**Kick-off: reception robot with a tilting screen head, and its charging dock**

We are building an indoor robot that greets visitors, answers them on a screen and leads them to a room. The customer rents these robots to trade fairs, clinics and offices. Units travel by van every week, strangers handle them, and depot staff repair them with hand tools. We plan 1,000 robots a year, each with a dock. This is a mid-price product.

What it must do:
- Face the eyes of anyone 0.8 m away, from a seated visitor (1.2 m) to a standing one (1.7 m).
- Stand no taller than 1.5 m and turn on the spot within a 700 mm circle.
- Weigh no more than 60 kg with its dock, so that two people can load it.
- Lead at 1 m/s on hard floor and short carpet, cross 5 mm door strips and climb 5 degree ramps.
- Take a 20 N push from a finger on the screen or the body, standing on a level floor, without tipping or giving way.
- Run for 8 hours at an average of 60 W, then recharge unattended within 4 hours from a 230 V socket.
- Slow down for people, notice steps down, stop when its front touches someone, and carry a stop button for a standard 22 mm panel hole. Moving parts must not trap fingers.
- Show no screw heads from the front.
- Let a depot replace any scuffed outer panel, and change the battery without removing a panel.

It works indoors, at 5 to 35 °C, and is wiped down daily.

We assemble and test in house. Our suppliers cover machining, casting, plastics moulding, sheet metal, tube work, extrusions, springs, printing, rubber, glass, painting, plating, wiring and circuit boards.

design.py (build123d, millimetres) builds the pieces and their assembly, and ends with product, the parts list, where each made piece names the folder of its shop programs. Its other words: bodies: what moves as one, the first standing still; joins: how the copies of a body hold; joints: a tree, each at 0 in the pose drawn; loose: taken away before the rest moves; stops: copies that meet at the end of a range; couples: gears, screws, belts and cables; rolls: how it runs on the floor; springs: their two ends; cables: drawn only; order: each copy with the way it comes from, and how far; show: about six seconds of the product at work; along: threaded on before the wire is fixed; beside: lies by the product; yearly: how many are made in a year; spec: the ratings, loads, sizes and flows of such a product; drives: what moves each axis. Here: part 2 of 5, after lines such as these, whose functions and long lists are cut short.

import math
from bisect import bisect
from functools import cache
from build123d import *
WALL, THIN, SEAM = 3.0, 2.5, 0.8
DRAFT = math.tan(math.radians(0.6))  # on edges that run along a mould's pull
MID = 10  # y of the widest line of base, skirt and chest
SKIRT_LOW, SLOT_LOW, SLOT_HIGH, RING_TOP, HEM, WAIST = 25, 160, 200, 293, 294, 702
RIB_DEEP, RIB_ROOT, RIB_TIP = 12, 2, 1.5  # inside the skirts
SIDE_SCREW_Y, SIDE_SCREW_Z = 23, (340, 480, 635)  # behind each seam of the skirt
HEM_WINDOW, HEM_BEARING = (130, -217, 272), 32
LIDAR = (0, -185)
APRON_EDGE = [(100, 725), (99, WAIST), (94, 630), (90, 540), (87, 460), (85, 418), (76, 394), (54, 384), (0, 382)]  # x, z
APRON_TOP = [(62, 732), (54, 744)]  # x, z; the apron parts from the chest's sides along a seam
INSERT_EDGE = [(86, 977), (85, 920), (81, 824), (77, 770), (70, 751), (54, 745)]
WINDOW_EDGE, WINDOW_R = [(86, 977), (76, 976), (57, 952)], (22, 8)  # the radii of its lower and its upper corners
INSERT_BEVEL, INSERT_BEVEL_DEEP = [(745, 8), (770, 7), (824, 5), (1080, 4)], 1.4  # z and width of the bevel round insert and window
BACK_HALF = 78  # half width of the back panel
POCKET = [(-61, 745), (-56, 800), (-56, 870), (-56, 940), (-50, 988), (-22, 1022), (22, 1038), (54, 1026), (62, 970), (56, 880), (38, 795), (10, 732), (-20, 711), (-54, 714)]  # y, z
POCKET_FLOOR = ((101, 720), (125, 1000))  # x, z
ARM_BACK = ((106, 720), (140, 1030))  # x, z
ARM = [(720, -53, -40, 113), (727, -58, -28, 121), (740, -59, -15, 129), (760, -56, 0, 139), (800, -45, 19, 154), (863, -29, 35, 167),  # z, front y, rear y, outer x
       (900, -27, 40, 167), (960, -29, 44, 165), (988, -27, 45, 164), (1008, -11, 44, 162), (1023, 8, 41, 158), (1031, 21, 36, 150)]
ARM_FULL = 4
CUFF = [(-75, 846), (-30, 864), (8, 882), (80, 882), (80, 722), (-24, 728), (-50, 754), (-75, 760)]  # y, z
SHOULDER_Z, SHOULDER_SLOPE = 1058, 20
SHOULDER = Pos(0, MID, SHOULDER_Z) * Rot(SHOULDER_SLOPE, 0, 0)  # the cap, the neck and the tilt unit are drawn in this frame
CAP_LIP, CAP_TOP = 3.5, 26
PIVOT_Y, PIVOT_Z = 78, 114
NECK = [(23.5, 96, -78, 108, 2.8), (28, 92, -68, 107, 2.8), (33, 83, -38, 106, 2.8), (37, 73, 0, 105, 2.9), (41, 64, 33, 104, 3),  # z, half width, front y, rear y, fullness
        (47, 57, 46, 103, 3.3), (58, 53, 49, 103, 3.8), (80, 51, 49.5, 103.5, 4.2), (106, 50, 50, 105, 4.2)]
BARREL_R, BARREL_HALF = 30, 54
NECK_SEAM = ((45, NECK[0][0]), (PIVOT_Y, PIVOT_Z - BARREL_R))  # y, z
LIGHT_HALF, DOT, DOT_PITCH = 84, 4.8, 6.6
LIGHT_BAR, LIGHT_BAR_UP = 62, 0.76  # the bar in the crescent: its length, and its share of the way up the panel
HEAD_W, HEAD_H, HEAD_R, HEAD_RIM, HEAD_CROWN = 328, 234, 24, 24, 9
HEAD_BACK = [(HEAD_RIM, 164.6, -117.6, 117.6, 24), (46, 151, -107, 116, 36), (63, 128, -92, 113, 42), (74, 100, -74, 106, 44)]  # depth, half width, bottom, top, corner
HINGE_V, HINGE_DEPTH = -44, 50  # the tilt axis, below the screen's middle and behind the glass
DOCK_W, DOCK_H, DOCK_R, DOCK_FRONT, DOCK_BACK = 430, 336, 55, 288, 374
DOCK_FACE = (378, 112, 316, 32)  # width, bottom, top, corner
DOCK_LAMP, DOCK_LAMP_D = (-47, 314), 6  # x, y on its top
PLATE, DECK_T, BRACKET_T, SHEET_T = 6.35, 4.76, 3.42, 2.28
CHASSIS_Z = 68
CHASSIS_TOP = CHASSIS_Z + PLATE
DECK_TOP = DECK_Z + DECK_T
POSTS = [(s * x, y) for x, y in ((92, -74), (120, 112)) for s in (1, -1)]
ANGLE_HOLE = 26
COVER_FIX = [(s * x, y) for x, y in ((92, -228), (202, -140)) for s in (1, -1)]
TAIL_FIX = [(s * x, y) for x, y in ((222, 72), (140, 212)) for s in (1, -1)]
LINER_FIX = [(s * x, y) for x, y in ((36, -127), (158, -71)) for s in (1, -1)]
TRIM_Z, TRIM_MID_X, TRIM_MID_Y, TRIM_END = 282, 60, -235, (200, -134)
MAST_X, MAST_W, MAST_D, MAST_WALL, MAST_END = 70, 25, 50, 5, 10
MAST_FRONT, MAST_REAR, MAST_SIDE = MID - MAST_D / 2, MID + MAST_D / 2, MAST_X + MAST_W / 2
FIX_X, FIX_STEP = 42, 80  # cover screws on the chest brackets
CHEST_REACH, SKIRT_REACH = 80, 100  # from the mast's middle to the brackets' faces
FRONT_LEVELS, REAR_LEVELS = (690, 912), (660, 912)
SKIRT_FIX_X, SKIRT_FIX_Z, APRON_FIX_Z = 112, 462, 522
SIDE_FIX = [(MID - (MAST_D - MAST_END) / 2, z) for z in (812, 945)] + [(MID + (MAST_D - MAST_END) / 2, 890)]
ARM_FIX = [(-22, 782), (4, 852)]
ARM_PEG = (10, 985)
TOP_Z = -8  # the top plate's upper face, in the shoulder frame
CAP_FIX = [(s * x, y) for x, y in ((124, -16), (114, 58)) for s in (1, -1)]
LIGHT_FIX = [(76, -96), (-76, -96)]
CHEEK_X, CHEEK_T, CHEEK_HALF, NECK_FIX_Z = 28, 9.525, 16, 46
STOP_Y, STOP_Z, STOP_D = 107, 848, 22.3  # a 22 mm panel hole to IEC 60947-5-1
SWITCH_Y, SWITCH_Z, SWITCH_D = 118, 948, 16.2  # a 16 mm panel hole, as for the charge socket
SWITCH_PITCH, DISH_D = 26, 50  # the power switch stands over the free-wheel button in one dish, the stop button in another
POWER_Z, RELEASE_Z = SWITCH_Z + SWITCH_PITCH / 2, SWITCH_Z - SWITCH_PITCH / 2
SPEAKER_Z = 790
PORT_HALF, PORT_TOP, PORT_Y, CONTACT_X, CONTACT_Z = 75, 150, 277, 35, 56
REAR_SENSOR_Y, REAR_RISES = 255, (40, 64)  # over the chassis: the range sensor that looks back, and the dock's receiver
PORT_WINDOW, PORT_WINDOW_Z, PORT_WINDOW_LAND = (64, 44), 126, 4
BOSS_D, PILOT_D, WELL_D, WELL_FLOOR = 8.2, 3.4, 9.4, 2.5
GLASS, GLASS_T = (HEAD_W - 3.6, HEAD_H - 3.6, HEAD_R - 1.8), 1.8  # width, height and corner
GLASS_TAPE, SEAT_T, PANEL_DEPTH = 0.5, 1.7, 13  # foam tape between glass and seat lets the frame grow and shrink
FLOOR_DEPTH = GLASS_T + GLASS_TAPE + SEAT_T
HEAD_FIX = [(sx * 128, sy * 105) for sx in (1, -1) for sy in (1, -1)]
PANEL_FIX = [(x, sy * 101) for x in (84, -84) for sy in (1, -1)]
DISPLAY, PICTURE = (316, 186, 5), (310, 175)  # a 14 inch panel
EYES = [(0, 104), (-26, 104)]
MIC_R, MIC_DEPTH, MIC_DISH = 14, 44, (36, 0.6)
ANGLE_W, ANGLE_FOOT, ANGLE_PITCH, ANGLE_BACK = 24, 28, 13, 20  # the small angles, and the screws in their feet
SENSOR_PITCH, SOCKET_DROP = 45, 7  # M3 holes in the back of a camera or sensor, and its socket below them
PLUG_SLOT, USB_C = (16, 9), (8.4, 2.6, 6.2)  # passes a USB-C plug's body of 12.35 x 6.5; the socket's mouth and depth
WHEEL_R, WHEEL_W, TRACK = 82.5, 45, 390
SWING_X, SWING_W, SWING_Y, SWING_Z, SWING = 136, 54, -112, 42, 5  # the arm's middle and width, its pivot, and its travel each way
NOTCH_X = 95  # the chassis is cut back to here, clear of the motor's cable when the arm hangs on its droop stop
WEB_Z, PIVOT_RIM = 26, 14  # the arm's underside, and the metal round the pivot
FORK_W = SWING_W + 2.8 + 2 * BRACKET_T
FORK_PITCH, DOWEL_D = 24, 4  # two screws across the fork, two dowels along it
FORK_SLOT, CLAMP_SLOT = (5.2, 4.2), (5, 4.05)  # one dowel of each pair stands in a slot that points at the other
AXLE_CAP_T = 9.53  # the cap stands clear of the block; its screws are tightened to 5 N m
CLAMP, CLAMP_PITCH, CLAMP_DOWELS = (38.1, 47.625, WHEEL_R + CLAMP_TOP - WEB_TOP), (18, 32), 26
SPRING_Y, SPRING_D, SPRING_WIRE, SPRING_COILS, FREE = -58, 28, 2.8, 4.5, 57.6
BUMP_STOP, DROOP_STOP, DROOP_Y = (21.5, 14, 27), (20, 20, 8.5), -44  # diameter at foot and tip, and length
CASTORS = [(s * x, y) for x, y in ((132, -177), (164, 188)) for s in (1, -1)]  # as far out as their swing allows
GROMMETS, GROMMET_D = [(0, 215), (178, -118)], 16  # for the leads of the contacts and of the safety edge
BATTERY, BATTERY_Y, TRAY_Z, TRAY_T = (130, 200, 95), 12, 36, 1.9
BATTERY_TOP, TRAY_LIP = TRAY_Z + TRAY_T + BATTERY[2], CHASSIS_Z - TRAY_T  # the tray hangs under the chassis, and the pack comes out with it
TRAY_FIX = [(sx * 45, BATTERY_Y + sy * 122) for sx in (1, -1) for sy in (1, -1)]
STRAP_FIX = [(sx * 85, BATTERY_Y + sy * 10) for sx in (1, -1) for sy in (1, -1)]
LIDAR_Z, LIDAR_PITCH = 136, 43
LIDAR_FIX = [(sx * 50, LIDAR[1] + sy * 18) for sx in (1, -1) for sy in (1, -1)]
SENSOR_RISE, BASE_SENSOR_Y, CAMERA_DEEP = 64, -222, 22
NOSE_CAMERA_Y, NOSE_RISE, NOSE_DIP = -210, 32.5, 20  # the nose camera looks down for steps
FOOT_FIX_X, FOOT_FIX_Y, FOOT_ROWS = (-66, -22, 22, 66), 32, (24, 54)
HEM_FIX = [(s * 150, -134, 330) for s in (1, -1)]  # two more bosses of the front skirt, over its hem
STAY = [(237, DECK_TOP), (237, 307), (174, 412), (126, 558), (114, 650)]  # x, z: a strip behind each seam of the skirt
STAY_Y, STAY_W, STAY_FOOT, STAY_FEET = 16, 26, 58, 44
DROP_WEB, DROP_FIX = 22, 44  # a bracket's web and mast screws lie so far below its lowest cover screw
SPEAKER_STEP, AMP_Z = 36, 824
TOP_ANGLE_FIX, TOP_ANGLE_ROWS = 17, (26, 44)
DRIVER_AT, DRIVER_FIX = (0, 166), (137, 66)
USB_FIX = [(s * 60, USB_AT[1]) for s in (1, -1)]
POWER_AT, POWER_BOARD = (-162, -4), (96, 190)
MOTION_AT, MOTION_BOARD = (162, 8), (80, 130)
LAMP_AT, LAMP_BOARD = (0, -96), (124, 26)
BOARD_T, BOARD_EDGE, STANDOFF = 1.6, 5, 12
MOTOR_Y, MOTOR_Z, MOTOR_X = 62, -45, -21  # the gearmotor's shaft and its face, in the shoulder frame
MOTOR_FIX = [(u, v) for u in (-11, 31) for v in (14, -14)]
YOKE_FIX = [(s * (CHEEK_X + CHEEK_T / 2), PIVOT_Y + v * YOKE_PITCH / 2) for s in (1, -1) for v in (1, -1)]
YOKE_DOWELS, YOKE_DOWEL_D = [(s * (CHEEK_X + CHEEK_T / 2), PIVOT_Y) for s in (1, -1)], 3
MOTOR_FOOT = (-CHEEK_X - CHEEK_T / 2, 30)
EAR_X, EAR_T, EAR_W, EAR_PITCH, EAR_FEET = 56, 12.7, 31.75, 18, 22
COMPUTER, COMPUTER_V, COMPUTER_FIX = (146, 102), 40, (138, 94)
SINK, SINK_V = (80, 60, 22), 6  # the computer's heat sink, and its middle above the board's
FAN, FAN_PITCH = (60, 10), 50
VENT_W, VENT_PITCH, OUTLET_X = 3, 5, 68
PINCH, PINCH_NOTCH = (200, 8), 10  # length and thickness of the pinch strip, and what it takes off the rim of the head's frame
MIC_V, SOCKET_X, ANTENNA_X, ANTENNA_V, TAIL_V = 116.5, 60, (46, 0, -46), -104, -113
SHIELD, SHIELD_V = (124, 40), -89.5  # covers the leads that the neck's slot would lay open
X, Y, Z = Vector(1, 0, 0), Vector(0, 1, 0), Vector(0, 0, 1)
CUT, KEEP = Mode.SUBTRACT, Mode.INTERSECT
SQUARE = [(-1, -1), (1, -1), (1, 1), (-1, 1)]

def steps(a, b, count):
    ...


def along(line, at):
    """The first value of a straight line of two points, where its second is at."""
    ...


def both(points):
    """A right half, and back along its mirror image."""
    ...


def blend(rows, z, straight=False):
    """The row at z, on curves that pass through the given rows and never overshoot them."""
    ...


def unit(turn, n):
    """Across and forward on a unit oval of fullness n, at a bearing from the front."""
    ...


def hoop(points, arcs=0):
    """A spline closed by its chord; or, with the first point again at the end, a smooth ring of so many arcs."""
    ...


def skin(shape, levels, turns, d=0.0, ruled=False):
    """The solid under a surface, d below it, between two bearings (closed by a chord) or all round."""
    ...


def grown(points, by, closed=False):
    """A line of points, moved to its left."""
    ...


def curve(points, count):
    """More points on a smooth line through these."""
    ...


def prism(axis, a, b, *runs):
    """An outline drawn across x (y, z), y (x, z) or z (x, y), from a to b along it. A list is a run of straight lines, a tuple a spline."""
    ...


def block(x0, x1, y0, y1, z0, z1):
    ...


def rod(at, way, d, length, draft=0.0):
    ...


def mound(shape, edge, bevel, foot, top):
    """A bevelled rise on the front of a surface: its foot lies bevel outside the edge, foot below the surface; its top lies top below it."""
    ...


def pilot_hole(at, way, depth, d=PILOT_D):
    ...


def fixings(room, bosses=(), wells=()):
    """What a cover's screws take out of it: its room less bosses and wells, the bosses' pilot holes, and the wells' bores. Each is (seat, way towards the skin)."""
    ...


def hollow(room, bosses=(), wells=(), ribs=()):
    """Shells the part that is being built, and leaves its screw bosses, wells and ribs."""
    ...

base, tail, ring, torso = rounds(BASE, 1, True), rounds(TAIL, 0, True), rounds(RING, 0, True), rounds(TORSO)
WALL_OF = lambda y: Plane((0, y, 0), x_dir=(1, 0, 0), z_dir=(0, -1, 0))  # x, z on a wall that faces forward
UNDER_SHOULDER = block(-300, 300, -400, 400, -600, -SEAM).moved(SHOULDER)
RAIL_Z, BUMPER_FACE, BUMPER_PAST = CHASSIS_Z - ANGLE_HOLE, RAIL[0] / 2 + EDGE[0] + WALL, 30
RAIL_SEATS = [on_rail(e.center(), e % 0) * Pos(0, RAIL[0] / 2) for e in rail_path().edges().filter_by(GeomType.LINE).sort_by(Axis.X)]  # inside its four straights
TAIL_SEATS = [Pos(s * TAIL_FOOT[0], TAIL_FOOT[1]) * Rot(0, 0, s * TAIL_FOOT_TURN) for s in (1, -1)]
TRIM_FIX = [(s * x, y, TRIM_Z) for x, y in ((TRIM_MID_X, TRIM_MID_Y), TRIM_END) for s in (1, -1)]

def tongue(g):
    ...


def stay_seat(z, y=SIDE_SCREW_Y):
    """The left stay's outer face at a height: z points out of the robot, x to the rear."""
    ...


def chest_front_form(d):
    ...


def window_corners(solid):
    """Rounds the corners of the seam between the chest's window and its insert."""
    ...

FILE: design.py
def make_chest_window():
    with BuildPart() as part:
        add(chest_front_form(0))
        add(window_corners(prism("y", -200, -45, both([(WINDOW_EDGE[0][0] - 0.3, 1060), *((x - 0.3, z + 0.4) for x, z in WINDOW_EDGE)]))) & UNDER_SHOULDER, mode=KEEP)
        hollow(chest_front_form(THIN), [((s * FIX_X, MID - CHEST_REACH, FRONT_LEVELS[1] + FIX_STEP), -Y) for s in (1, -1)])
    return part.part


def arm_pocket(d):
    floor = [Vector(along(POCKET_FLOOR, z) - d, y, z) for y, z in grown(POCKET, d - 3, True)]
    mouth = [Vector(along(POCKET_FLOOR, z) + 60, y, z) for y, z in grown(POCKET, d + 5, True)]
    return Solid.make_loft([hoop([*r, r[0]], 7) for r in (floor, mouth)], True)


def chest_side_form(d):
    return skin(torso, steps(660 - d, 1120 + d, 12), steps(14, 166, 24), d).cut(arm_pocket(d))


def chest_middle():
    """What the apron, the insert, the window and the back panel take of the chest."""
    edge = [(x + 0.4, z) for x, z in curve(INSERT_EDGE, 15)]
    front = prism("y", -200, -30, [(0, 1200), (edge[0][0], 1200)], tuple(edge), [(APRON_TOP[0][0] + 0.6, APRON_TOP[0][1] + 0.4), (APRON_EDGE[1][0] + 0.6, WAIST + 0.4), (APRON_EDGE[1][0] + 0.6, 650), (0, 650)])
    return [front, block(0, BACK_HALF + 0.4, -31, 200, 650, 1200)]


def insert_bevel():
    wide = lambda z: blend(INSERT_BEVEL, max(z, INSERT_BEVEL[0][0]))[0]
    edge = grown([(INSERT_EDGE[0][0], INSERT_BEVEL[-1][0]), *INSERT_EDGE, (0, INSERT_EDGE[-1][1])], wide)
    return mound(torso, edge, lambda z: -wide(z), lambda z: INSERT_BEVEL_DEEP, lambda z: 0)


SIDE_WELLS = [((MAST_SIDE, y, z), X) for y, z in SIDE_FIX]
ARM_SEATS = [Vector(along(POCKET_FLOOR, z) + 2, y, z) for y, z in ARM_FIX]


@cache
def chest_side():
    with BuildPart() as part:
        add(chest_side_form(0))
        add((tongue(SEAM / 2) & UNDER_SHOULDER).cut(*chest_middle()), mode=KEEP)
        add(insert_bevel(), mode=CUT)
        add([rod(p, -X, 12, 3.5, 2) for p in ARM_SEATS])
        room, holes = fixings(chest_side_form(WALL).cut(*(rod(p - X * 14, X, BOSS_D, 13, 0.7) for p in ARM_SEATS)), wells=SIDE_WELLS)
        add(room, mode=CUT)
        add(holes + [pilot_hole(p, -X, 17) for p in ARM_SEATS] + [rod((110, *ARM_PEG), X, 8.6, 20)], mode=CUT)
    return part.part


def make_chest_left():
    return chest_side()


def make_chest_right():
    return chest_side().mirror(Plane.YZ)


def back_form(d):
    return skin(torso, steps(690 - d, 1125 + d, 10), steps(120, 240, 14), d).cut(*(rod((0, y - d, z), Y, DISH_D + 1.4 * d, 20, 25) for y, z in ((STOP_Y, STOP_Z), (SWITCH_Y, SWITCH_Z))))


BACK_WELLS = [((s * FIX_X, MID + CHEST_REACH, z), Y) for z in (REAR_LEVELS[0] + FIX_STEP, REAR_LEVELS[1] + FIX_STEP) for s in (1, -1)]


def make_back_panel():
    with BuildPart() as part:
        add(back_form(0))
        add(block(-BACK_HALF + 0.4, BACK_HALF - 0.4, 75, 200, WAIST + SEAM / 2, 1200) & UNDER_SHOULDER, mode=KEEP)
        hollow(back_form(WALL), wells=BACK_WELLS)
        with BuildSketch(WALL_OF(140)):
            with Locations((0, STOP_Z)):
                Circle(STOP_D / 2)
            with Locations((0, POWER_Z), (0, RELEASE_Z)):
                Circle(SWITCH_D / 2)
            with Locations((0, SPEAKER_Z)):
                with GridLocations(66, 8, 2, 6):
                    SlotOverall(46, 3.5)
        extrude(amount=50, mode=CUT)
    return part.part


# ---------------------------------------------------------------- arms
def arm_form(d):
    levels = [ARM[0][0] + (ARM[-1][0] - ARM[0][0]) * (t - 0.11 * math.sin(2 * math.pi * t)) for t in steps(0, 1, 22)]
    wires = []
    for z in levels:
        front, rear, outer = blend(ARM, z)
        (f0, r0, o0), (f1, r1, o1) = blend(ARM, z - 1), blend(ARM, z + 1)
        lean = lambda a, b: min(math.hypot(1, (b - a) / 2), 1.5)
        front, rear, outer = front + d * lean(f0, f1), rear - d * lean(r0, r1), outer - d * lean(o0, o1)
        back, at = along(ARM_BACK, z) - 3 - 0.3 * d, z + d * 0.9 * (1 - 2 * (z - ARM[0][0]) / (ARM[-1][0] - ARM[0][0])) ** 9
        wires.append(hoop([Vector(back + u * (outer - back), (front + rear) / 2 - v * (rear - front) / 2 * (1 - 0.07 * u), at) for u, v in (unit(t, ARM_FULL) for t in steps(0, 180, 20))]))
    return Solid.make_loft(wires)


def behind_arm(g=0.0):
    return prism("y", -120, 120, [(along(ARM_BACK, z) + g, z) for z in (690, 1060)] + [(60, 1060), (60, 690)])


ARM_WELLS = [(p, X) for p in ARM_SEATS]


@cache
def arm_shell():
    with BuildPart() as part:
        add(arm_form(0))
        add(behind_arm(), mode=CUT)
        add([rod(p, X, WELL_D + 4.4, 14, 1) for p in ARM_SEATS] + [rod((116, *ARM_PEG), X, 7.6, 24, 0.7)])
        peg = rod((116, *ARM_PEG), X, 7.6, 60, 0.7)
        room, holes = fixings(arm_form(THIN).cut(peg), wells=ARM_WELLS)
        add(room, mode=CUT)
        add(holes + [pilot_hole((116, *ARM_PEG), X, 42, 4.6)], mode=CUT)
    return part.part


def make_arm_left():
    return arm_shell()


def make_arm_right():
    return arm_shell().mirror(Plane.YZ)


@cache
def cuff():
    with BuildPart() as part:
        add(arm_form(-1.9))
        add(prism("x", 90, 200, CUFF).cut(behind_arm(1.5)), mode=KEEP)
        add(arm_form(-0.15), mode=CUT)
        add([rod(at, way, WELL_D + 1, 90, 1) for at, way in ARM_WELLS], mode=CUT)  # a driver reaches the arm's screws through these
    return part.part


def make_forearm_cover_left():
    return cuff()


def make_forearm_cover_right():
    return cuff().mirror(Plane.YZ)


# ---------------------------------------------------------------- shoulders and neck, in the shoulder frame
def neck_mid(z):
    """The neck's widest line, where its halves meet."""
    return min(PIVOT_Y, along(NECK_SEAM, z))


def neck_point(row, turn, lean=0.0):
    z, half, front, rear, n = row
    u, v = unit(turn, n)
    y = v * (neck_mid(z) - front if v > 0 else rear - neck_mid(z))
    return Vector(u * (half - y * math.tan(math.radians(lean))), neck_mid(z) - y, z)


@cache
def shoulder_point(turn):
    z = SHOULDER_Z
    for _ in range(6):
        p = torso(z, turn)
        z = SHOULDER_Z + (p.Y - MID) * math.tan(math.radians(SHOULDER_SLOPE))
    return Vector(p.X, (p.Y - MID) / math.cos(math.radians(SHOULDER_SLOPE)), 0)


def collar_point(turn, g=0.0):
    """The neck's foot, g outside it, on the ray from the shoulders' middle."""
    z, half, front, rear, n = NECK[0]
    s, c = math.sin(math.radians(turn)), math.cos(math.radians(turn))
    low, high = 0, 150
    for _ in range(24):
        r = (low + high) / 2
        y = -r * c - neck_mid(z)
        inside = (abs(r * s) / (half + g)) ** n + (abs(y) / ((rear - neck_mid(z) if y > 0 else neck_mid(z) - front) + g)) ** n < 1
        low, high = (r, high) if inside else (low, r)
    return Vector(r * s, -r * c, 0)


CAP_TURNS = steps(180, 540, 40)


def cap_point(turn, t, d=0.0):
    p = shoulder_point(turn) * (1 - t) + collar_point(turn) * t
    return p - p.normalized() * (0.5 * d) + Z * (CAP_LIP + (CAP_TOP - CAP_LIP) * (t + 0.3 * t * (1 - t)) - 0.9 * d)


@cache
def cap_form(d):
    return Solid.make_loft([hoop([cap_point(turn, t, d) for turn in CAP_TURNS], 3) for t in steps(-0.3, 1.3, 4)])


def upright(points, low=-40):
    return Solid.extrude(Face(hoop([Vector(p.X, p.Y, low) for p in points], 3)), Z * 100)


def shoulder_prism(g=0.0):
    return upright([p + p.normalized() * g for p in map(shoulder_point, CAP_TURNS)], SEAM)


def collar_prism():
    return upright([collar_point(turn, 0.7) for turn in CAP_TURNS])


def light_prism(g):
    return shoulder_prism(-6 + g) & prism("z", -30, 50, both([(LIGHT_HALF + 4 + g, -150), (LIGHT_HALF - 6 + g, -8)]))


def dome(region, places):
    with BuildPart() as part:
        add(cap_form(0))
        add(region, mode=KEEP)
        add([rod((x, y, TOP_Z), Z, BOSS_D, 9, 0.6) for x, y in places])
        hollow(cap_form(WALL), [((x, y, TOP_Z), Z) for x, y in places])
    return part.part


def make_shoulder_cap():
    return dome(shoulder_prism().cut(collar_prism(), light_prism(0.3)), CAP_FIX)


def dots():
    """Curved rows that make a crescent: (share of the way up the panel, first dot, last dot) to each side."""
    found = []
    for t, first, last in ((0.3, 0, 9), (0.44, 0.5, 10.5), (0.58, 0, 10), (0.72, 5.5, 10.5), (0.86, 6, 10)):
        line = Edge.make_spline([cap_point(turn, t) for turn in steps(-60, 60, 12)])
        found += [line.position_at(0.5 + i * DOT_PITCH / line.length) for i in sorted({s * i for i in steps(first, last, round(last - first)) for s in (1, -1)})]
    return [p for p in found if all(math.hypot(abs(p.X) - x, p.Y - y) > 8.5 for x, y in LIGHT_FIX)]


def make_light_panel():
    with BuildPart() as part:
        add(dome(light_prism(-0.3).cut(collar_prism()), LIGHT_FIX))
        with Locations(*dots()):
            Cylinder(DOT / 2, 16, mode=CUT)
        with BuildSketch(Plane(cap_point(0, LIGHT_BAR_UP), x_dir=X, z_dir=Z)):
            SlotOverall(LIGHT_BAR, DOT)
        extrude(amount=8, both=True, mode=CUT)
    return part.part


def make_light_guide():
    """A clear shell under the panel, with a peg in each of its dots and in its bar."""
    with BuildPart() as part:
        add(cap_form(WALL + 0.12))
        add((shoulder_prism(-9) & block(-73, 73, -150, -40, -20, 40)).cut(upright([collar_point(turn, 1) for turn in CAP_TURNS]), *(rod((x, y, -20), Z, 11.5, 60) for x, y in LIGHT_FIX)), mode=KEEP)
        add([rod(p, -Z, DOT - 0.7, 7, 2) for p in dots()])
        with BuildSketch(Plane(cap_point(0, LIGHT_BAR_UP) - Z * 7.3, x_dir=X, z_dir=Z)):
            SlotOverall(LIGHT_BAR - 0.2, DOT - 0.2)
        extrude(amount=7, taper=2)
        add(cap_form(WALL + 2.2), mode=CUT)
    return part.part


def neck_form(d, side):
    """side: 1 for the front half, -1 for the rear one."""
    rows = [(k, *r) for k, r in enumerate(NECK)]
    wires = []
    for k in steps(0, 6, 9) + steps(6, 8, 8)[1:]:
        z, half, front, rear, n = blend(rows, k)
        flare = blend([(0, 1), (3, 1), (6, 0), (8, 0)], k)[0]
        row = (z - d * flare * 0.95, half - d * (1 - 0.5 * flare), front + d * (1 - 0.4 * flare), rear - d, n)
        points = [neck_point(row, t, 1.2 * side) for t in (steps(-90, 90, 20) if side > 0 else steps(90, 270, 20))]
        past = [p + Y * side * (3 + d) for p in (points[-1], points[0])]
        wires.append(Wire([Edge.make_spline(points, parameters=list(range(21))), *Wire.make_polygon([points[-1], *past, points[0]], close=False).edges()]))
    half = BARREL_HALF - d
    barrel = rod((-70, PIVOT_Y, PIVOT_Z), X, 2 * (BARREL_R - d), 140) & prism("z", 60, 160, both([(half - side * 0.9, PIVOT_Y - 40), (half + side * 0.9, PIVOT_Y + 40)]))
    return Solid.make_loft(wires).fuse(barrel)


def neck_side(side, g=0.2):
    foot, far = NECK[0][0] + 0.2, NECK[0][2 if side > 0 else 3] - 4 * side
    rise = DRAFT * (NECK_SEAM[0][0] - NECK[0][2])
    return prism("x", -150, 150, [(neck_mid(z) - side * g, z) for z in (foot + rise, NECK_SEAM[1][1], 170)] + [(far, 170), (far, foot)])


NECK_X = CHEEK_X + CHEEK_T / 2
CABLE_GATE = block(2, 24, 70, 99, PIVOT_Z + 10, PIVOT_Z + 40)
SHAFT_GATE = rod((-99, PIVOT_Y, PIVOT_Z), X, 12, 198)
NECK_BOSSES = [((s * NECK_X, PIVOT_Y - CHEEK_HALF, NECK_FIX_Z), -Y) for s in (1, -1)]
NECK_WELLS = [((s * NECK_X, PIVOT_Y + CHEEK_HALF, NECK_FIX_Z), Y) for s in (1, -1)]


def make_neck_front():
    with BuildPart() as part:
        add(neck_form(0, 1))
        add(neck_side(1), mode=KEEP)
        add([rod(at, way, BOSS_D, 8, 0.6) for at, way in NECK_BOSSES])
        hollow(neck_form(THIN, 1), NECK_BOSSES)
        add(SHAFT_GATE, mode=CUT)
    return part.part


def make_neck_rear():
    with BuildPart() as part:
        add(neck_form(0, -1))
        add(neck_side(-1), mode=KEEP)
        hollow(neck_form(THIN, -1), wells=NECK_WELLS)
        add([SHAFT_GATE, CABLE_GATE], mode=CUT)
    return part.part


# ---------------------------------------------------------------- head shells, in the head's frame
def head_hoop(depth, half, low, top, r, crown):
    """A rounded frame whose top is arched."""
    k = r * (1 - math.sqrt(0.5))
    p = lambda x, y: Vector(x, y, -depth)
    edges = [Edge.make_three_point_arc(p(half - r, top), p(0, top + crown), p(r - half, top))]
    for (sx, y, sy), line in zip(((-1, top, -1), (-1, low, 1), (1, low, 1), (1, top, -1)), range(4)):
        ends = [p(sx * (half - r), y), p(sx * half, y + sy * r)][::1 if line % 2 == 0 else -1]
        if line:
            edges.append(Edge.make_line(edges[-1].end_point(), ends[0]))
        edges.append(Edge.make_three_point_arc(ends[0], p(sx * (half - k), y + sy * k), ends[1]))
    return Wire(edges)


def head_frame_form(d, front=0.0):
    w, h, slope = HEAD_W / 2 - d, HEAD_H / 2 - d, 0.6 / HEAD_RIM
    return Solid.make_loft([head_hoop(z, w + slope * z, -h - slope * z, h + slope * z, HEAD_R - d, 0.3 + (HEAD_CROWN - 0.3) * z / HEAD_RIM) for z in (front, HEAD_RIM + (d > 0))], True)


def pinch_notch():
    half = PINCH[0] / 2 + 0.3
    return prism("y", -200, 6 - HEAD_H / 2, both([(half, PINCH_NOTCH - HEAD_RIM), (half + 0.3, -HEAD_RIM - 2)]))


def pinch_strip():
    """A hollow rubber bead that switches when it is pressed, on a channel that grips the frame's lower wall. It guards the gap over the neck"""
    (long, thick), edge = PINCH, PINCH_NOTCH - HEAD_RIM
    wall = head_frame_form(0).cut(head_frame_form(THIN), pinch_notch())
    with BuildPart() as part:
        with BuildSketch(Plane.YZ):
            with Locations((thick / 2 - 1 - HEAD_H / 2, 0.2 + thick / 2 - HEAD_RIM)):
                Circle(thick / 2)
                Circle(thick / 2 - 1, mode=CUT)
            with Locations((1 - HEAD_H / 2, edge + 0.5)):
                Rectangle(THIN + 2, 7)
        extrude(amount=long / 2, both=True)
        add(wall, mode=CUT)
    return part.part


def seat_openings():
    """For the picture and the cameras, through the glass's seat and its tape."""
    with BuildSketch() as openings:
        Rectangle(*PICTURE)
        with Locations((0, TAIL_V)):
            SlotOverall(20, 2.4)  # for the touch sensor's tail, under the glass's rim
        with Locations(*EYES):
            Circle(3.5)
    extrude(openings.sketch, FLOOR_DEPTH + 1, dir=-Z, mode=CUT)


def glass_tape():
    with BuildPart() as part:
        with BuildSketch(Plane.XY.offset(-GLASS_T)):
            RectangleRounded(*GLASS)
        extrude(amount=-GLASS_TAPE)
        seat_openings()
    return part.part


def make_head_frame():
    with BuildPart() as part:
        add(head_frame_form(0))
        posts = [rod((x, y, -depth), Z, 6.2, depth, 0.7) for places, depth in ((HEAD_FIX, HEAD_RIM - 1), (PANEL_FIX, PANEL_DEPTH)) for x, y in places]
        add([head_frame_form(THIN, FLOOR_DEPTH).cut(*posts), pinch_notch()], mode=CUT)
        with BuildSketch():
            RectangleRounded(HEAD_W - 3, HEAD_H - 3, HEAD_R - 1.5)
        extrude(amount=-GLASS_T - GLASS_TAPE, mode=CUT)
        seat_openings()
        add([pilot_hole((x, y, -depth), Z, depth - FLOOR_DEPTH, 2.4) for places, depth in ((HEAD_FIX, HEAD_RIM - 1), (PANEL_FIX, PANEL_DEPTH)) for x, y in places], mode=CUT)
        with BuildSketch(Plane.XY.offset(0.5 - FLOOR_DEPTH)):  # ribs that place the display
            with GridLocations(DISPLAY[0] + 2.2, 100, 2, 2):
                Rectangle(1.6, 20)
            with GridLocations(108, DISPLAY[1] + 2.2, 2, 2):
                Rectangle(20, 1.6)
        extrude(amount=-3.4)
    return part.part


def head_cover_form(d):
    wires = []
    for k, (depth, half, low, top, r) in enumerate(HEAD_BACK):
        lean = (1.1, 1.35, 1.6, 1.2)[k]
        wires.append(head_hoop(depth + (-0.5 * d, 0, -0.3 * d, -d)[k], half - d * lean, low + d * lean * 0.9, top - d, r - d, HEAD_CROWN))
    return Solid.make_loft(wires)


HEAD_WELLS = [((x, y, 1 - HEAD_RIM), -Z) for x, y in HEAD_FIX]
NECK_SLOT = block(-BARREL_HALF - 3, BARREL_HALF + 3, -140, HINGE_V + BARREL_R - 3, -100, 0)


def mic_ports():
    return [rod(Vector(0, HEAD_H / 2 - 1, -MIC_DEPTH) + (X * MIC_R).rotate(Axis.Y, 60 * k), Y, 2, 18) for k in range(6)]


def mic_dish():
    wide, deep = MIC_DISH
    return rod((0, HEAD_H / 2, -MIC_DEPTH), Y, wide, 40, 1).cut(head_cover_form(deep))


def slot_walls():
    """They close the head on both sides of the neck."""
    half, sections = BARREL_HALF + 3, ((HEAD_RIM + 1, 0.6, 2, -82), (HEAD_BACK[-1][0], 0.1, 2.5, -59))  # depth, inner and outer face, top
    wall = Solid.make_loft([Wire.make_polygon([(half + x, v, -depth) for x, v in ((a, -130), (b, -130), (b, top), (a, top))]) for depth, a, b, top in sections], True)
    return [wall, wall.mirror(Plane.YZ)]


def make_head_cover():
    with BuildPart() as part:
        add(head_cover_form(0))
        add([rod(at, way, 11, 4, 1) for at, way in HEAD_WELLS])
        hollow(head_cover_form(THIN), ribs=[rod(at, way, 11, 60, 1) for at, way in HEAD_WELLS] + slot_walls())
        add([NECK_SLOT] + [tool for at, way in HEAD_WELLS for tool in (rod(Vector(at) + way * WELL_FLOOR, way, 6.8, 60, 1), rod(Vector(at) - way, way, 3.3, 5))], mode=CUT)
        back, duct = HEAD_BACK[-1][0], PANEL_DEPTH + STANDOFF + SINK[2] + FAN[1] + 1
        add(rod((0, COMPUTER_V + SINK_V, -duct), -Z, FAN[0] + 0.2, back - duct - 1, 0.6))  # a duct, so that the fan draws only outside air
        add(rod((0, COMPUTER_V + SINK_V, THIN - back), Z, FAN[0] - 3.4, back, 0.6) & block(-99, 99, -99, 199, -back, 0.5 - duct), mode=CUT)
        with BuildSketch(Plane((0, COMPUTER_V + SINK_V, -back - 1))):
            with GridLocations(VENT_PITCH, FAN[0] / 2 + 1, 9, 2):
                Rectangle(VENT_W, FAN[0] / 2 - 1)  # its inlet
            Circle(FAN[0] / 2 - 2.5, mode=KEEP)
            with Locations((OUTLET_X, 0), (-OUTLET_X, 0)):
                with GridLocations(VENT_PITCH, FAN[0] / 2 + 1, 7, 2):
                    Rectangle(VENT_W, FAN[0] / 2 - 1)  # and the outlets
        extrude(amount=THIN + 2, mode=CUT)
        add(mic_dish(), mode=CUT)
        add(mic_ports(), mode=CUT)
    return part.part


def make_head_shield():  # plastic, since the antennas lie behind it
    with BuildPart() as part:
        with BuildSketch():
            RectangleRounded(*SHIELD, 3)
        extrude(amount=2)
    return part.part


# ---------------------------------------------------------------- the port at the rear, and the dock's shells
PORT_FIX, PORT_FOOT_Y = [(s * 58, 250) for s in (1, -1)], PORT_Y - WALL - RIB_DEEP  # the faces of its angles over and under the chassis
PORT_RIB_X, PORT_RIBS = 70, (RAIL_Z, 2 * CONTACT_Z - RAIL_Z, CHASSIS_TOP + ANGLE_HOLE)
SOCKET_AT = (-54, 130)  # x, z of the charge socket
MAGNET, REED = (15, 3), (6, 19)  # they face each other between the contacts; docked, the reed lies in 2.8 mT, twice what closes it


def port_rib(a, b):
    """A rib behind the panel, between two points (x, z)."""
    a, b = (Vector(x, PORT_Y - WALL, z) for x, z in (a, b))
    run = (b - a).normalized()
    section = lambda t, deep: Wire.make_polygon([p + run * (u * t / 2) + run.cross(Y) * (v * t / 2) - Y * deep for p, (u, v) in zip((a, b, b, a), SQUARE)])
    return Solid.make_loft([section(RIB_ROOT, 0), section(RIB_TIP, RIB_DEEP)], True)


def make_port_panel():
    """The contacts lie between four bosses, in a frame of ribs"""
    with BuildPart() as part:
        with BuildSketch(WALL_OF(PORT_Y)):
            Polygon(*both([(PORT_HALF + 4.2, SKIRT_LOW), (PORT_HALF - 0.6, PORT_TOP - 0.6)]), align=None)
            with Locations((CONTACT_X, CONTACT_Z), (-CONTACT_X, CONTACT_Z)):
                Circle(2.75, mode=CUT)
            with Locations(SOCKET_AT):
                Circle(SWITCH_D / 2, mode=CUT)
            with Locations((0, PORT_WINDOW_Z)):
                RectangleRounded(*(v - 2 * PORT_WINDOW_LAND for v in PORT_WINDOW), 4, mode=CUT)
        extrude(amount=WALL)
        add([port_rib((s * PORT_RIB_X, SKIRT_LOW + 2), (s * PORT_RIB_X, PORT_TOP - 6)) for s in (1, -1)] + [port_rib((-PORT_RIB_X, z), (PORT_RIB_X, z)) for z in PORT_RIBS])
        seats = [p for x, y in PORT_FIX for p in (Vector(x, y, PORT_RIBS[-1]), Vector(x, PORT_FOOT_Y, PORT_RIBS[0]))]
        add([rod(p, Y, BOSS_D, PORT_Y - p.Y - 1, 0.6) for p in seats] + [rod((0, PORT_Y - WALL - MAGNET[1], CONTACT_Z), Y, MAGNET[0] + 3.6, MAGNET[1] + 1, 1)])
        add([pilot_hole(p, Y, PORT_Y - p.Y - WALL) for p in seats] + [rod((0, PORT_Y - WALL, CONTACT_Z), -Y, MAGNET[0] + 0.1, MAGNET[1] + 1, 1)], mode=CUT)
    return part.part


def make_port_window():  # dark, and clear to infrared
    with BuildPart() as part:
        with BuildSketch():
            RectangleRounded(*PORT_WINDOW, 6)
        extrude(amount=2)
    return part.part


DOCK = Pos(0, 0, 2)  # on its feet
DOCK_SEAT, DOCK_BOSS_Y = DOCK_FRONT + 5, DOCK_FRONT + 38
DOCK_FIX = [(s * 165, z) for z in (50, 280) for s in (1, -1)]
CHARGER_Y, CHARGER_Z, CHARGER_FIX = DOCK_SEAT + 31, 110, 96  # the charger lies low and far back, where it steadies the dock
BEACON_Z = CHASSIS_TOP + REAR_RISES[1] - DOCK.position.Z  # level with the robot's receiver
DOCK_GAP = 14  # four posts on its back keep the dock so far off the wall, for its cord and the charger's air
CORD_AT, CORD_WELL, CORD_Y = (-135, 170), 56, DOCK_BACK - 36  # the gland is sunk, so that the cord has turned when it reaches that gap


def dock_edge(half, low, top, r, y):
    face = Face(Wire.make_polygon([(-half, low, 0), (half, low, 0), (half, top, 0), (-half, top, 0)]))
    return face.fillet_2d(r, [v for v in face.vertices() if v.Y > top - 1]).outer_wire().moved(WALL_OF(y).location)


def dock_outline(g, y):
    return dock_edge(DOCK_W / 2 - g, g, DOCK_H - g, DOCK_R - g, y)


def dock_form(d):
    w, low, top, r = DOCK_FACE
    body = Solid.make_loft([dock_outline(g + d, y) for g, y in ((9 - 0.6 * d, DOCK_FRONT + d), (1.3, DOCK_FRONT + 14 + 0.3 * d), (0, DOCK_BACK + d))], True)
    return body.cut(Solid.make_loft([dock_edge(w / 2 + g, 24 - g, top + g, r + g, y) for g, y in ((0.5 + d, DOCK_SEAT + d), (1 + d, DOCK_FRONT - 2))], True))


@cache
def dock_moulding():
    seats = [Vector(x, DOCK_BOSS_Y, z) for x, z in DOCK_FIX] + [Vector(s * CHARGER_FIX, CHARGER_Y, CHARGER_Z) for s in (1, -1)]
    with BuildPart() as part:
        add(dock_form(0))
        hollow(dock_form(WALL), [(p, -Y) for p in seats])
        socket = Vector(0, DOCK_SEAT + WALL, CONTACT_Z - DOCK.position.Z)  # for the reed switch
        add(rod(socket + Y * 10, -Y, REED[0] + 3.6, 11, 1))
        add(rod(socket, Y, REED[0] + 0.1, 11, 0.6), mode=CUT)
        with BuildSketch(WALL_OF(DOCK_SEAT - 1)):
            with Locations((CONTACT_X, CONTACT_Z - 2), (-CONTACT_X, CONTACT_Z - 2)):
                Circle(SWITCH_D / 2)
            with Locations((0, BEACON_Z)):
                SlotOverall(120, 14)  # the infrared beacon looks through the face
        extrude(amount=-6, mode=CUT)
    return part.part


@cache
def dock_lamp_seat():
    """The lamp's place on the dock's top, and the way out."""
    return max(dock_form(0).find_intersection_points(Axis((*DOCK_LAMP, 0), Z)), key=lambda hit: hit[0].Z)


def make_dock_housing():
    at, way = dock_lamp_seat()
    with BuildPart() as part:
        add(dock_moulding())
        add(rod(at + way, -way, DOCK_LAMP_D, WALL + 2), mode=CUT)
    return part.part


DOCK_WELLS = [((x, DOCK_BOSS_Y, z), Y) for x, z in DOCK_FIX]


def make_dock_back():
    with BuildPart() as part:
        add(Solid.extrude(Face(dock_outline(WALL + 0.5, DOCK_BACK)), -Y * THIN))
        add([rod(at, way, WELL_D + 4.4, DOCK_BACK - DOCK_BOSS_Y - 1, 1) for at, way in DOCK_WELLS])
        add([rod((x, DOCK_BACK + DOCK_GAP, z), -Y, WELL_D + 7, DOCK_GAP + 1, 1) for x, z in DOCK_FIX])  # in line with the housing's bosses, which take the robot's push
        add([tool for at, way in DOCK_WELLS for tool in (rod(Vector(at) + way * WELL_FLOOR, way, WELL_D, 70, 1), rod(Vector(at) - way, way, 4.5, 5))], mode=CUT)
        floor = Vector(CORD_AT[0], CORD_Y, CORD_AT[1])
        add(rod(floor - Y * THIN, Y, CORD_WELL + 2 * THIN, DOCK_BACK - CORD_Y + 1, 2))
        add([rod(floor, Y, CORD_WELL, 40, 2), rod(floor + Y, -Y, 12.3, 5)], mode=CUT)
        with BuildSketch(WALL_OF(DOCK_BACK + 1)):
            with Locations((0, 175)):
                with GridLocations(10, 200, 15, 2):
                    Rectangle(3.5, 30)
        extrude(amount=5, mode=CUT)
    return part.part


def make_dock_face():
    w, low, top, r = DOCK_FACE
    with BuildPart() as part:
        with BuildSketch() as face:
            Rectangle(w, top - low, align=(Align.CENTER, Align.MIN))
            fillet(face.vertices().group_by(Axis.Y)[-1], r)
        extrude(amount=3)
    return part.part


# ---------------------------------------------------------------- places of screws
def seat(point, up, across=None):
    """Where a screw, nut or unit sits: its z points up, out of the work."""
    return (Plane(Vector(point), x_dir=Vector(across), z_dir=Vector(up)) if across else Plane(Vector(point), z_dir=Vector(up))).location


def corners(x, y, middle=(0, 0)):
    return [(middle[0] + sx * x / 2, middle[1] + sy * y / 2) for sx in (1, -1) for sy in (1, -1)]


def feet(places, z=0.0, up=Z, pitch=ANGLE_PITCH):
    """The two screws in the foot of each small angle."""
    return [at * seat((s * pitch / 2, ANGLE_BACK, z), up) for at in places for s in (1, -1)]


def plan(places):
    return [(at.position.X, at.position.Y) for at in places]


def board_fix(middle, size):
    """A screw in each corner of a board, and two more across the middle of a long one."""
    wide, long = (v - 2 * BOARD_EDGE for v in size)
    return corners(wide, long, middle) + corners(wide, 0, middle)[::2] * (long > 150)


SIDES = (1, -1)  # the robot's left, then its right
HUBS = [seat((s * TRACK / 2, 0, WHEEL_R), X * s, Z) for s in SIDES]
COVER_ANGLES = [Pos(x, y, CHASSIS_TOP) for x, y in COVER_FIX]
PORT_SEATS = [Pos(x, PORT_FOOT_Y) * Rot(0, 0, 180) for x, y in PORT_FIX]
RIM_ANGLES = [at * Pos(0, 0, CHASSIS_Z) * Rot(0, 180, 0) for at in RAIL_SEATS + TAIL_SEATS + PORT_SEATS]  # under the chassis: four for the rail, two for the rear cover, two for the port
PORT_ANGLES = [Pos(x, y, CHASSIS_TOP) * Rot(0, 0, 180) for x, y in PORT_FIX]

TRIM_ANGLES = [Pos(x, y, DECK_TOP) for x, y, z in TRIM_FIX]
SENSOR_ANGLES = [Pos(0, BASE_SENSOR_Y, CHASSIS_TOP)] + [Pos(s * HEM_WINDOW[0], HEM_WINDOW[1], DECK_TOP) * Rot(0, 0, s * HEM_BEARING) * Pos(0, CAMERA_DEEP + 4.5, 0) for s in SIDES]
NOSE_ANGLE = Pos(0, NOSE_CAMERA_Y, DECK_TOP)
RECEIVER_ANGLE = Pos(0, REAR_SENSOR_Y, CHASSIS_TOP) * Rot(0, 0, 180)
HEM_ANGLES = [Pos(x, y, DECK_TOP) for x, y, z in HEM_FIX]
STAYS = [Pos(s * STAY[0][0], STAY_Y, DECK_TOP) * Rot(0, 0, s * 90) for s in SIDES]
SENSOR_FEET = 30
SENSORS = [at * seat((0, 0, z), -Y, X) for at, z in (*((a, SENSOR_RISE) for a in SENSOR_ANGLES), (NOSE_ANGLE * Rot(NOSE_DIP, 0, 0), NOSE_RISE))]
REAR_SENSORS = [RECEIVER_ANGLE * seat((0, 0, z), -Y, X) for z in REAR_RISES]
FORK_FIX = [(s * SWING_X + k * FORK_PITCH / 2, SWING_Y) for s in SIDES for k in SIDES]
FORK_DOWELS = [(s * SWING_X, SWING_Y + k * FORK_PITCH / 2) for s in SIDES for k in SIDES]
CLAMP_FEET, CLAMP_PINS = [(0, k * CLAMP_PITCH[1] / 2) for k in SIDES], [(k * CLAMP_DOWELS / 2, 0) for k in SIDES]  # about the foot of an axle clamp
MAST_FEET = [Pos(0, MAST_REAR, DECK_TOP), Pos(0, MAST_FRONT, DECK_TOP) * Rot(0, 0, 180)]
FOOT_SCREWS = [at * Pos(x, FOOT_FIX_Y, BRACKET_T) for at in MAST_FEET for x in FOOT_FIX_X]
ahead, aft = (lambda z: Pos(0, MAST_FRONT, z) * Rot(0, 0, 180)), (lambda z: Pos(0, MAST_REAR, z))
CHEST_BRACKETS = [*map(ahead, FRONT_LEVELS), *map(aft, REAR_LEVELS)]
SKIRT_BRACKETS = [ahead(SKIRT_FIX_Z), aft(SKIRT_FIX_Z)]
CHEST_SENSOR = seat((0, MID - CHEST_REACH, FRONT_LEVELS[1] + FIX_STEP), -Y, X)
UNDER_TOP = TOP_Z - DECK_T


def mast_top(y):
    return SHOULDER_Z + UNDER_TOP / math.cos(math.radians(SHOULDER_SLOPE)) + (y - MID) * math.tan(math.radians(SHOULDER_SLOPE))


TOP_ANGLES = [Pos(s * MAST_X, MAST_FRONT, mast_top(MAST_FRONT)) * Rot(0, 0, 180) for s in SIDES] + [Pos(s * MAST_X, MAST_REAR, mast_top(MAST_REAR)) for s in SIDES]
TOP_FIX = [(s * MAST_X, (SHOULDER.inverse() * Pos(0, y, mast_top(y))).position.Y + way * TOP_ANGLE_FIX) for y, way in ((MAST_FRONT, -1), (MAST_REAR, 1)) for s in SIDES]
# Heights of the tapped holes in the front and in the rear of an upright.
MAST_HOLES = [[*(DECK_TOP + z for z in FOOT_ROWS), *(z - DROP_FIX for z in (SKIRT_FIX_Z, *levels)), *more, *(mast_top(y) - z for z in TOP_ANGLE_ROWS)]
              for levels, more, y in ((FRONT_LEVELS, [AMP_Z], MAST_FRONT), (REAR_LEVELS, [SPEAKER_Z + s * SPEAKER_STEP / 2 for s in (1, -1)], MAST_REAR))]
DECK_TAPS = plan(feet(TRIM_ANGLES + HEM_ANGLES) + feet([*SENSOR_ANGLES[1:], NOSE_ANGLE], pitch=SENSOR_FEET) + feet(STAYS, pitch=STAY_FEET)) + corners(*DRIVER_FIX, DRIVER_AT) + USB_FIX
LAMP_FIX = [(LAMP_AT[0] + s * (LAMP_BOARD[0] / 2 - 24), LAMP_AT[1] + 7) for s in SIDES]


# ---------------------------------------------------------------- plates and brackets
def holes(places, d, plane=Plane.XY, deep=60):
    with BuildSketch(plane.offset(-deep / 2)) as circles:
        with Locations(*places):
            Circle(d / 2)
    extrude(circles.sketch, deep, dir=plane.z_dir, mode=CUT)


def plug_slots(heights, plane):
    """A way for the plug of each sensor whose screws lie at these heights."""
    with BuildSketch(plane.offset(-5)) as slots:
        with Locations(*((0, z - SOCKET_DROP) for z in heights)):
            SlotOverall(*PLUG_SLOT)
    extrude(slots.sketch, 10, dir=plane.z_dir, mode=CUT)


def plate(points, r, t):
    with BuildSketch() as outline:
        Polygon(*points, align=None)
        fillet(outline.vertices(), r)
    extrude(outline.sketch, t, dir=Z)


def window(x0, x1, y0, y1, r):
    with BuildSketch(Plane.XY.offset(-1)) as opening:
        with Locations(((x0 + x1) / 2, (y0 + y1) / 2)):
            RectangleRounded(x1 - x0, y1 - y0, r)
    extrude(opening.sketch, 9, dir=Z, mode=CUT)


def folded(points, t, width):
    """A strip bent to a radius of one thickness: points (y, z) run along one face, the other face lies to their left."""
    other = grown(points, t)
    with BuildSketch(Plane.YZ.offset(-width / 2)) as section:
        Polygon(*points, *other[::-1], align=None)
        for a, b, c, twin in zip(points, points[1:], points[2:], other[1:]):
            left = (b[0] - a[0]) * (c[1] - b[1]) > (b[1] - a[1]) * (c[0] - b[0])
            for p, r in ((b, 2 * t if left else t), (twin, t if left else 2 * t)):
                fillet(section.vertices().sort_by_distance(p)[0], r)
    extrude(section.sketch, width, dir=X)


def round_ends(part, t, r):
    """Rounds the four corners at the two ends of a bent strip."""
    ends = [f for f in part.faces().filter_by(GeomType.PLANE) if abs(f.normal_at().X) < 0.01 and len(f.edges()) == 4 and abs(min(e.length for e in f.edges()) - t) < 1e-3]
    fillet([e for f in ends for e in f.edges() if abs(e.length - t) < 1e-3], r)


def make_chassis():
    bay = TRACK / 2 - WHEEL_W / 2 - 6
    with BuildPart() as part:
        plate(both([(34, -254), (104, -236), (142, -221), (188, -183), (222, -128), (230, -90), (bay, -90), (bay, -32), (NOTCH_X, -32), (NOTCH_X, 32), (bay, 32), (bay, 90), (236, 90), (218, 160), (170, 226), (126, 257)]), 6, PLATE)
        window(-BATTERY[0] / 2 - 4, BATTERY[0] / 2 + 4, BATTERY_Y - BATTERY[1] / 2 - 7, BATTERY_Y + BATTERY[1] / 2 + 7, 3)
        holes(CASTORS, 10.5)
        holes(POSTS, 6.6)
        holes(FORK_FIX + [(s * SWING_X, y) for s in SIDES for y in (SPRING_Y, DROOP_Y)], 6)
        holes(FORK_DOWELS, DOWEL_D)
        holes(plan(feet(COVER_ANGLES + PORT_ANGLES)), 3.5)
        holes(TRAY_FIX + STRAP_FIX + LIDAR_FIX + plan(feet([SENSOR_ANGLES[0], RECEIVER_ANGLE], pitch=SENSOR_FEET) + feet(RIM_ANGLES)), 4)
        holes(GROMMETS, GROMMET_D)
    return part.part


def make_deck():
    with BuildPart() as part:
        plate(both([(74, -239), (150, -206), (215, -137), (240, -40), (240, 76), (216, 165), (152, 232), (60, 256)]), 12, DECK_T)
        window(-46, 46, MID - 18, MID + 18, 8)
        window(-110, 110, -172, -140, 12)
        for s in SIDES:
            window(*sorted((s * 92, s * 114)), -40, 70, 10)
            window(*sorted((s * 98, s * 160)), 134, 176, 16)
            window(*sorted((s * 134, s * 186)), -28, 44, 16)
        holes(POSTS, 6.6)
        holes(TAIL_FIX + LINER_FIX, 4.8)
        holes(DECK_TAPS + plan(FOOT_SCREWS), 4)
        holes(board_fix(POWER_AT, POWER_BOARD) + board_fix(MOTION_AT, MOTION_BOARD), 4.2)
    return part.part


def make_top_plate():
    with BuildPart() as part:
        plate(both([(40, -118), (86, -106), (134, -30), (134, 20), (123, 68), (60, 106)]), 8, DECK_T)
        window(-17, 25, 46, 96, 5)
        window(-22, 22, -68, -44, 8)
        holes(YOKE_FIX + TOP_FIX, 5.5)
        holes(YOKE_DOWELS, YOKE_DOWEL_D)
        holes([MOTOR_FOOT], 4)
        holes(CAP_FIX + LIGHT_FIX, 4.8)
        holes(LAMP_FIX, 4.2)
    return part.part


def angle(width, height, foot_d, pitch, leg, plugs=(), lean=0):
    face = WALL_OF(0).rotated((lean, 0, 0))
    with BuildPart() as part:
        folded([(face.y_dir.Y * height, face.y_dir.Z * height), (0, 0), (ANGLE_FOOT, 0)], BRACKET_T, width)
        round_ends(part, BRACKET_T, 3)
        holes([(s * pitch / 2, ANGLE_BACK) for s in (1, -1)], foot_d)
        for places, d in leg:
            holes(places, d, face, 10)
        if plugs:
            plug_slots(plugs, face)
    return part.part


def make_cover_angle():
    return angle(ANGLE_W, ANGLE_HOLE + 9, 3, ANGLE_PITCH, [([(0, ANGLE_HOLE)], 4.8)])


def make_trim_angle():
    return angle(ANGLE_W, TRIM_Z - DECK_TOP + 8, 4.5, ANGLE_PITCH, [([(0, TRIM_Z - DECK_TOP)], 4.8)])


def make_rim_angle():
    return angle(ANGLE_W, ANGLE_HOLE + 9, 4.5, ANGLE_PITCH, [([(0, ANGLE_HOLE)], CLINCH[4][0])])


def make_hem_angle():
    rise = HEM_FIX[0][2] - DECK_TOP
    return angle(ANGLE_W, rise + 8, 4.5, ANGLE_PITCH, [([(0, rise)], 4.8)])


def make_skirt_stay():
    """Each level has a hole to both sides of the middle, so that it serves left and right."""
    with BuildPart() as part:
        folded([*((STAY[0][0] - x, z - DECK_TOP) for x, z in STAY[::-1]), (ANGLE_FOOT, 0)], SHEET_T, STAY_FOOT)
        add(prism("y", -9, 199, both([(STAY_FOOT, -1), (STAY_FOOT, 0), (STAY_W / 2, 54), (STAY_W / 2, 500)])), mode=KEEP)
        round_ends(part, SHEET_T, 3)
        holes([(s * STAY_FEET / 2, ANGLE_BACK) for s in SIDES], 4.5, deep=10)
        for z in SIDE_SCREW_Z:
            holes([(s * (SIDE_SCREW_Y - STAY_Y), 0) for s in SIDES], 3, Plane(STAYS[0].inverse() * stay_seat(z, STAY_Y).location), 10)
    return part.part


def sensor_angle(rises, lean=0):
    return angle(58, rises[-1] + 8, 4.5, SENSOR_FEET, [([(s * SENSOR_PITCH / 2, z) for s in (1, -1) for z in rises], 3.6)], rises, lean)


def make_sensor_angle():
    return sensor_angle([SENSOR_RISE])


def make_nose_angle():
    return sensor_angle([NOSE_RISE], NOSE_DIP)


def make_receiver_angle():
    return sensor_angle(REAR_RISES)


def channel(width, length, height, middle, pivot_z, pivot_d):
    """A channel along x that opens upward, with a pivot hole through both cheeks at x = 0."""
    folded([(-width / 2, height), (-width / 2, 0), (width / 2, 0), (width / 2, height)], BRACKET_T, 2 * (length + abs(middle)))
    add(block(middle - length / 2, middle + length / 2, -99, 99, -9, 99), mode=KEEP)
    holes([(0, pivot_z)], pivot_d, WALL_OF(0), 100)


def make_swing_arm():
    """x runs from the pivot back to the axle."""
    axle, top = -SWING_Y, SWING_Z - WEB_Z + PIVOT_RIM
    with BuildPart() as part:
        channel(SWING_W, axle + 42, top, axle / 2 + 6, SWING_Z - WEB_Z, 12)
        add(prism("y", -50, 50, [(30, top + 1), (axle + 28, 20), (axle + 28, top + 1)]), mode=CUT)
        holes([(axle + y, x) for x, y in CLAMP_FEET] + [(SPRING_Y - SWING_Y, 0)], 6.6, deep=10)
        holes([(axle + y, x) for x, y in CLAMP_PINS], DOWEL_D, deep=10)
    return part.part


def make_pivot_fork():
    """Drawn upside down: it hangs under the chassis."""
    with BuildPart() as part:
        channel(FORK_W, 36, CHASSIS_Z - SWING_Z + PIVOT_RIM, 0, CHASSIS_Z - SWING_Z, 10)
        round_ends(part, BRACKET_T, 10)
        holes([(0, s * FORK_PITCH / 2) for s in SIDES], 6.6, deep=10)
        holes([(FORK_PITCH / 2, 0)], DOWEL_D, deep=10)
        with BuildSketch():
            with Locations((-FORK_PITCH / 2, 0)):
                SlotOverall(*FORK_SLOT)
        extrude(amount=BRACKET_T, mode=CUT)
    return part.part


def make_axle_cap():
    """Bears on the axle's flat; its tongue meets the droop stop."""
    wide, long, tongue_half = CLAMP[0] / 2, CLAMP[1] / 2 + 2, DROOP_STOP[0] / 2 + 2
    with BuildPart() as part:
        plate(both([(tongue_half, DROOP_Y - tongue_half), (wide, -long), (wide, long)]), 4, AXLE_CAP_T)
        holes(corners(*CLAMP_PITCH), 6.6)
    return part.part


def hat(span, rise, foot, t, width):
    """Two feet at z = 0 and a raised middle, whose inside is span wide and rise high."""
    folded([(-span / 2 - foot, 0), (-span / 2, 0), (-span / 2, rise), (span / 2, rise), (span / 2, 0), (span / 2 + foot, 0)], t, width)


def make_battery_tray():
    half, deep = BATTERY[1] / 2 + 3 + TRAY_T, TRAY_LIP - TRAY_Z
    with BuildPart() as part:
        folded([(-half - 26, 0), (-half, 0), (-half, -deep), (half, -deep), (half, 0), (half + 26, 0)], TRAY_T, BATTERY[0])
        round_ends(part, TRAY_T, 4)
        holes([(x, y - BATTERY_Y) for x, y in TRAY_FIX], 4.5)
    return part.part


def make_battery_strap():
    with BuildPart() as part:
        hat(BATTERY[0] + 6, BATTERY_TOP + 3 - CHASSIS_TOP, 25, TRAY_T, 36)
        round_ends(part, TRAY_T, 4)
        holes([(y - BATTERY_Y, x) for x, y in STRAP_FIX], 4.5, deep=10)
    return part.part


def make_lidar_stand():
    wide, notch = 54, (30, PLUG_SLOT[0] + 4)  # room for the plug of the range sensor ahead of it
    with BuildPart() as part:
        hat(66, LIDAR_Z - CHASSIS_TOP - TRAY_T, 25, TRAY_T, wide)
        round_ends(part, TRAY_T, 4)
        holes([(y - LIDAR[1], x) for x, y in LIDAR_FIX], 4.5, deep=10)
        holes(corners(LIDAR_PITCH, LIDAR_PITCH), 3.4, deep=200)
        with BuildSketch():
            with Locations((-wide / 2, 0)):
                SlotOverall(2 * notch[0], notch[1])
        extrude(amount=LIDAR_Z, mode=CUT)
    return part.part


def make_mast_foot():
    with BuildPart() as part:
        folded([(0, FOOT_ROWS[1] + 12), (0, 0), (FOOT_FIX_Y + 12, 0)], BRACKET_T, 2 * MAST_SIDE)
        round_ends(part, BRACKET_T, 5)
        holes([(x, FOOT_FIX_Y) for x in FOOT_FIX_X], 4.5, deep=10)
        holes([(s * MAST_X, z) for s in SIDES for z in FOOT_ROWS], 5.5, WALL_OF(0), 10)
    return part.part


def cross_bracket(reach, top, half):
    """A Z: one flange on the mast at y = 0, a level web, and a flange behind the covers."""
    face = reach - MAST_D / 2
    folded([(0, -DROP_FIX - 10), (0, -DROP_WEB), (face - SHEET_T, -DROP_WEB), (face - SHEET_T, top)][::-1], SHEET_T, 2 * max(half, MAST_SIDE))
    add(prism("z", -99, 199, both([(MAST_SIDE, -5), (MAST_SIDE, 12), (half, face - 14), (half, face + 5)])), mode=KEEP)
    holes([(s * MAST_X, -DROP_FIX) for s in SIDES], 5.5, WALL_OF(0), 10)
    return WALL_OF(face)


def make_chest_bracket():
    with BuildPart() as part:
        face = cross_bracket(CHEST_REACH, FIX_STEP + 10, FIX_X + 12)
        holes([(s * FIX_X, z) for s in SIDES for z in (0, FIX_STEP)], 5.4, face, 10)
        holes([(s * SENSOR_PITCH / 2, FIX_STEP) for s in SIDES], 3.4, face, 10)
        plug_slots([FIX_STEP], face)
        holes([(0, FIX_STEP / 2 - 4)], 48, face, 10)
    return part.part


def make_skirt_bracket():
    rise, half = APRON_FIX_Z - SKIRT_FIX_Z, SKIRT_FIX_X + 9
    with BuildPart() as part:
        face = cross_bracket(SKIRT_REACH, rise + 10, half)
        add([prism("y", 50, 99, [(s * (half + 1), 8), (s * (FIX_X + 10), rise + 11), (s * (half + 1), rise + 11)]) for s in SIDES], mode=CUT)
        holes([(s * x, z) for s in SIDES for x, z in ((SKIRT_FIX_X, 0), (FIX_X, rise))], 5.4, face, 10)
        holes([(0, 26), (56, 16), (-56, 16)], 34, face, 10)
    return part.part


def top_angle(slope):
    way = Vector(0, math.cos(math.radians(slope)), math.sin(math.radians(slope)))
    with BuildPart() as part:
        folded([(way.Y * (TOP_ANGLE_FIX + 9), way.Z * (TOP_ANGLE_FIX + 9)), (0, 0), (0, -TOP_ANGLE_ROWS[1] - 9)], SHEET_T, MAST_W)
        round_ends(part, SHEET_T, 3)
        holes([(0, -z) for z in TOP_ANGLE_ROWS], 5.5, WALL_OF(0), 8)
        holes([(0, 0)], 6.4, Plane(way * TOP_ANGLE_FIX, z_dir=X.cross(way)), 8)
    return part.part


def make_top_angle_front():
    return top_angle(-SHOULDER_SLOPE)


def make_top_angle_rear():
    return top_angle(SHOULDER_SLOPE)


def make_motor_bracket():
    """x runs back from the motor's shaft, y away from the belt; z = 0 lies under the top plate."""
    drop = UNDER_TOP - MOTOR_Z
    with BuildPart() as part:
        folded([(SHEET_T + 22, 0), (0, 0), (0, -drop - 22)], SHEET_T, 140)
        add(block(-42, 33, -9, 99, -99, 9), mode=KEEP)
        round_ends(part, SHEET_T, 4)
        for places, d in ((YOKE_FIX[2:], 5.5), ([MOTOR_FOOT], 4.5)):
            holes([(y - MOTOR_Y, MOTOR_X + SHEET_T - x) for x, y in places], d, deep=10)
        holes([(0, -drop)], 14, WALL_OF(0), 10)
        with BuildSketch(WALL_OF(5)):
            with Locations(*((-u, v - drop) for u, v in MOTOR_FIX)):
                SlotOverall(7, 4.5, rotation=90)  # the belt is tensioned here
        extrude(amount=8, mode=CUT)
    return part.part


def make_ear_cap():
    with BuildPart() as part:
        plate(both([(EAR_T / 2, -EAR_W / 2), (EAR_T / 2, EAR_W / 2)]), 2, PLATE)
        holes([(0, s * EAR_PITCH / 2) for s in SIDES], 4.5)
    return part.part
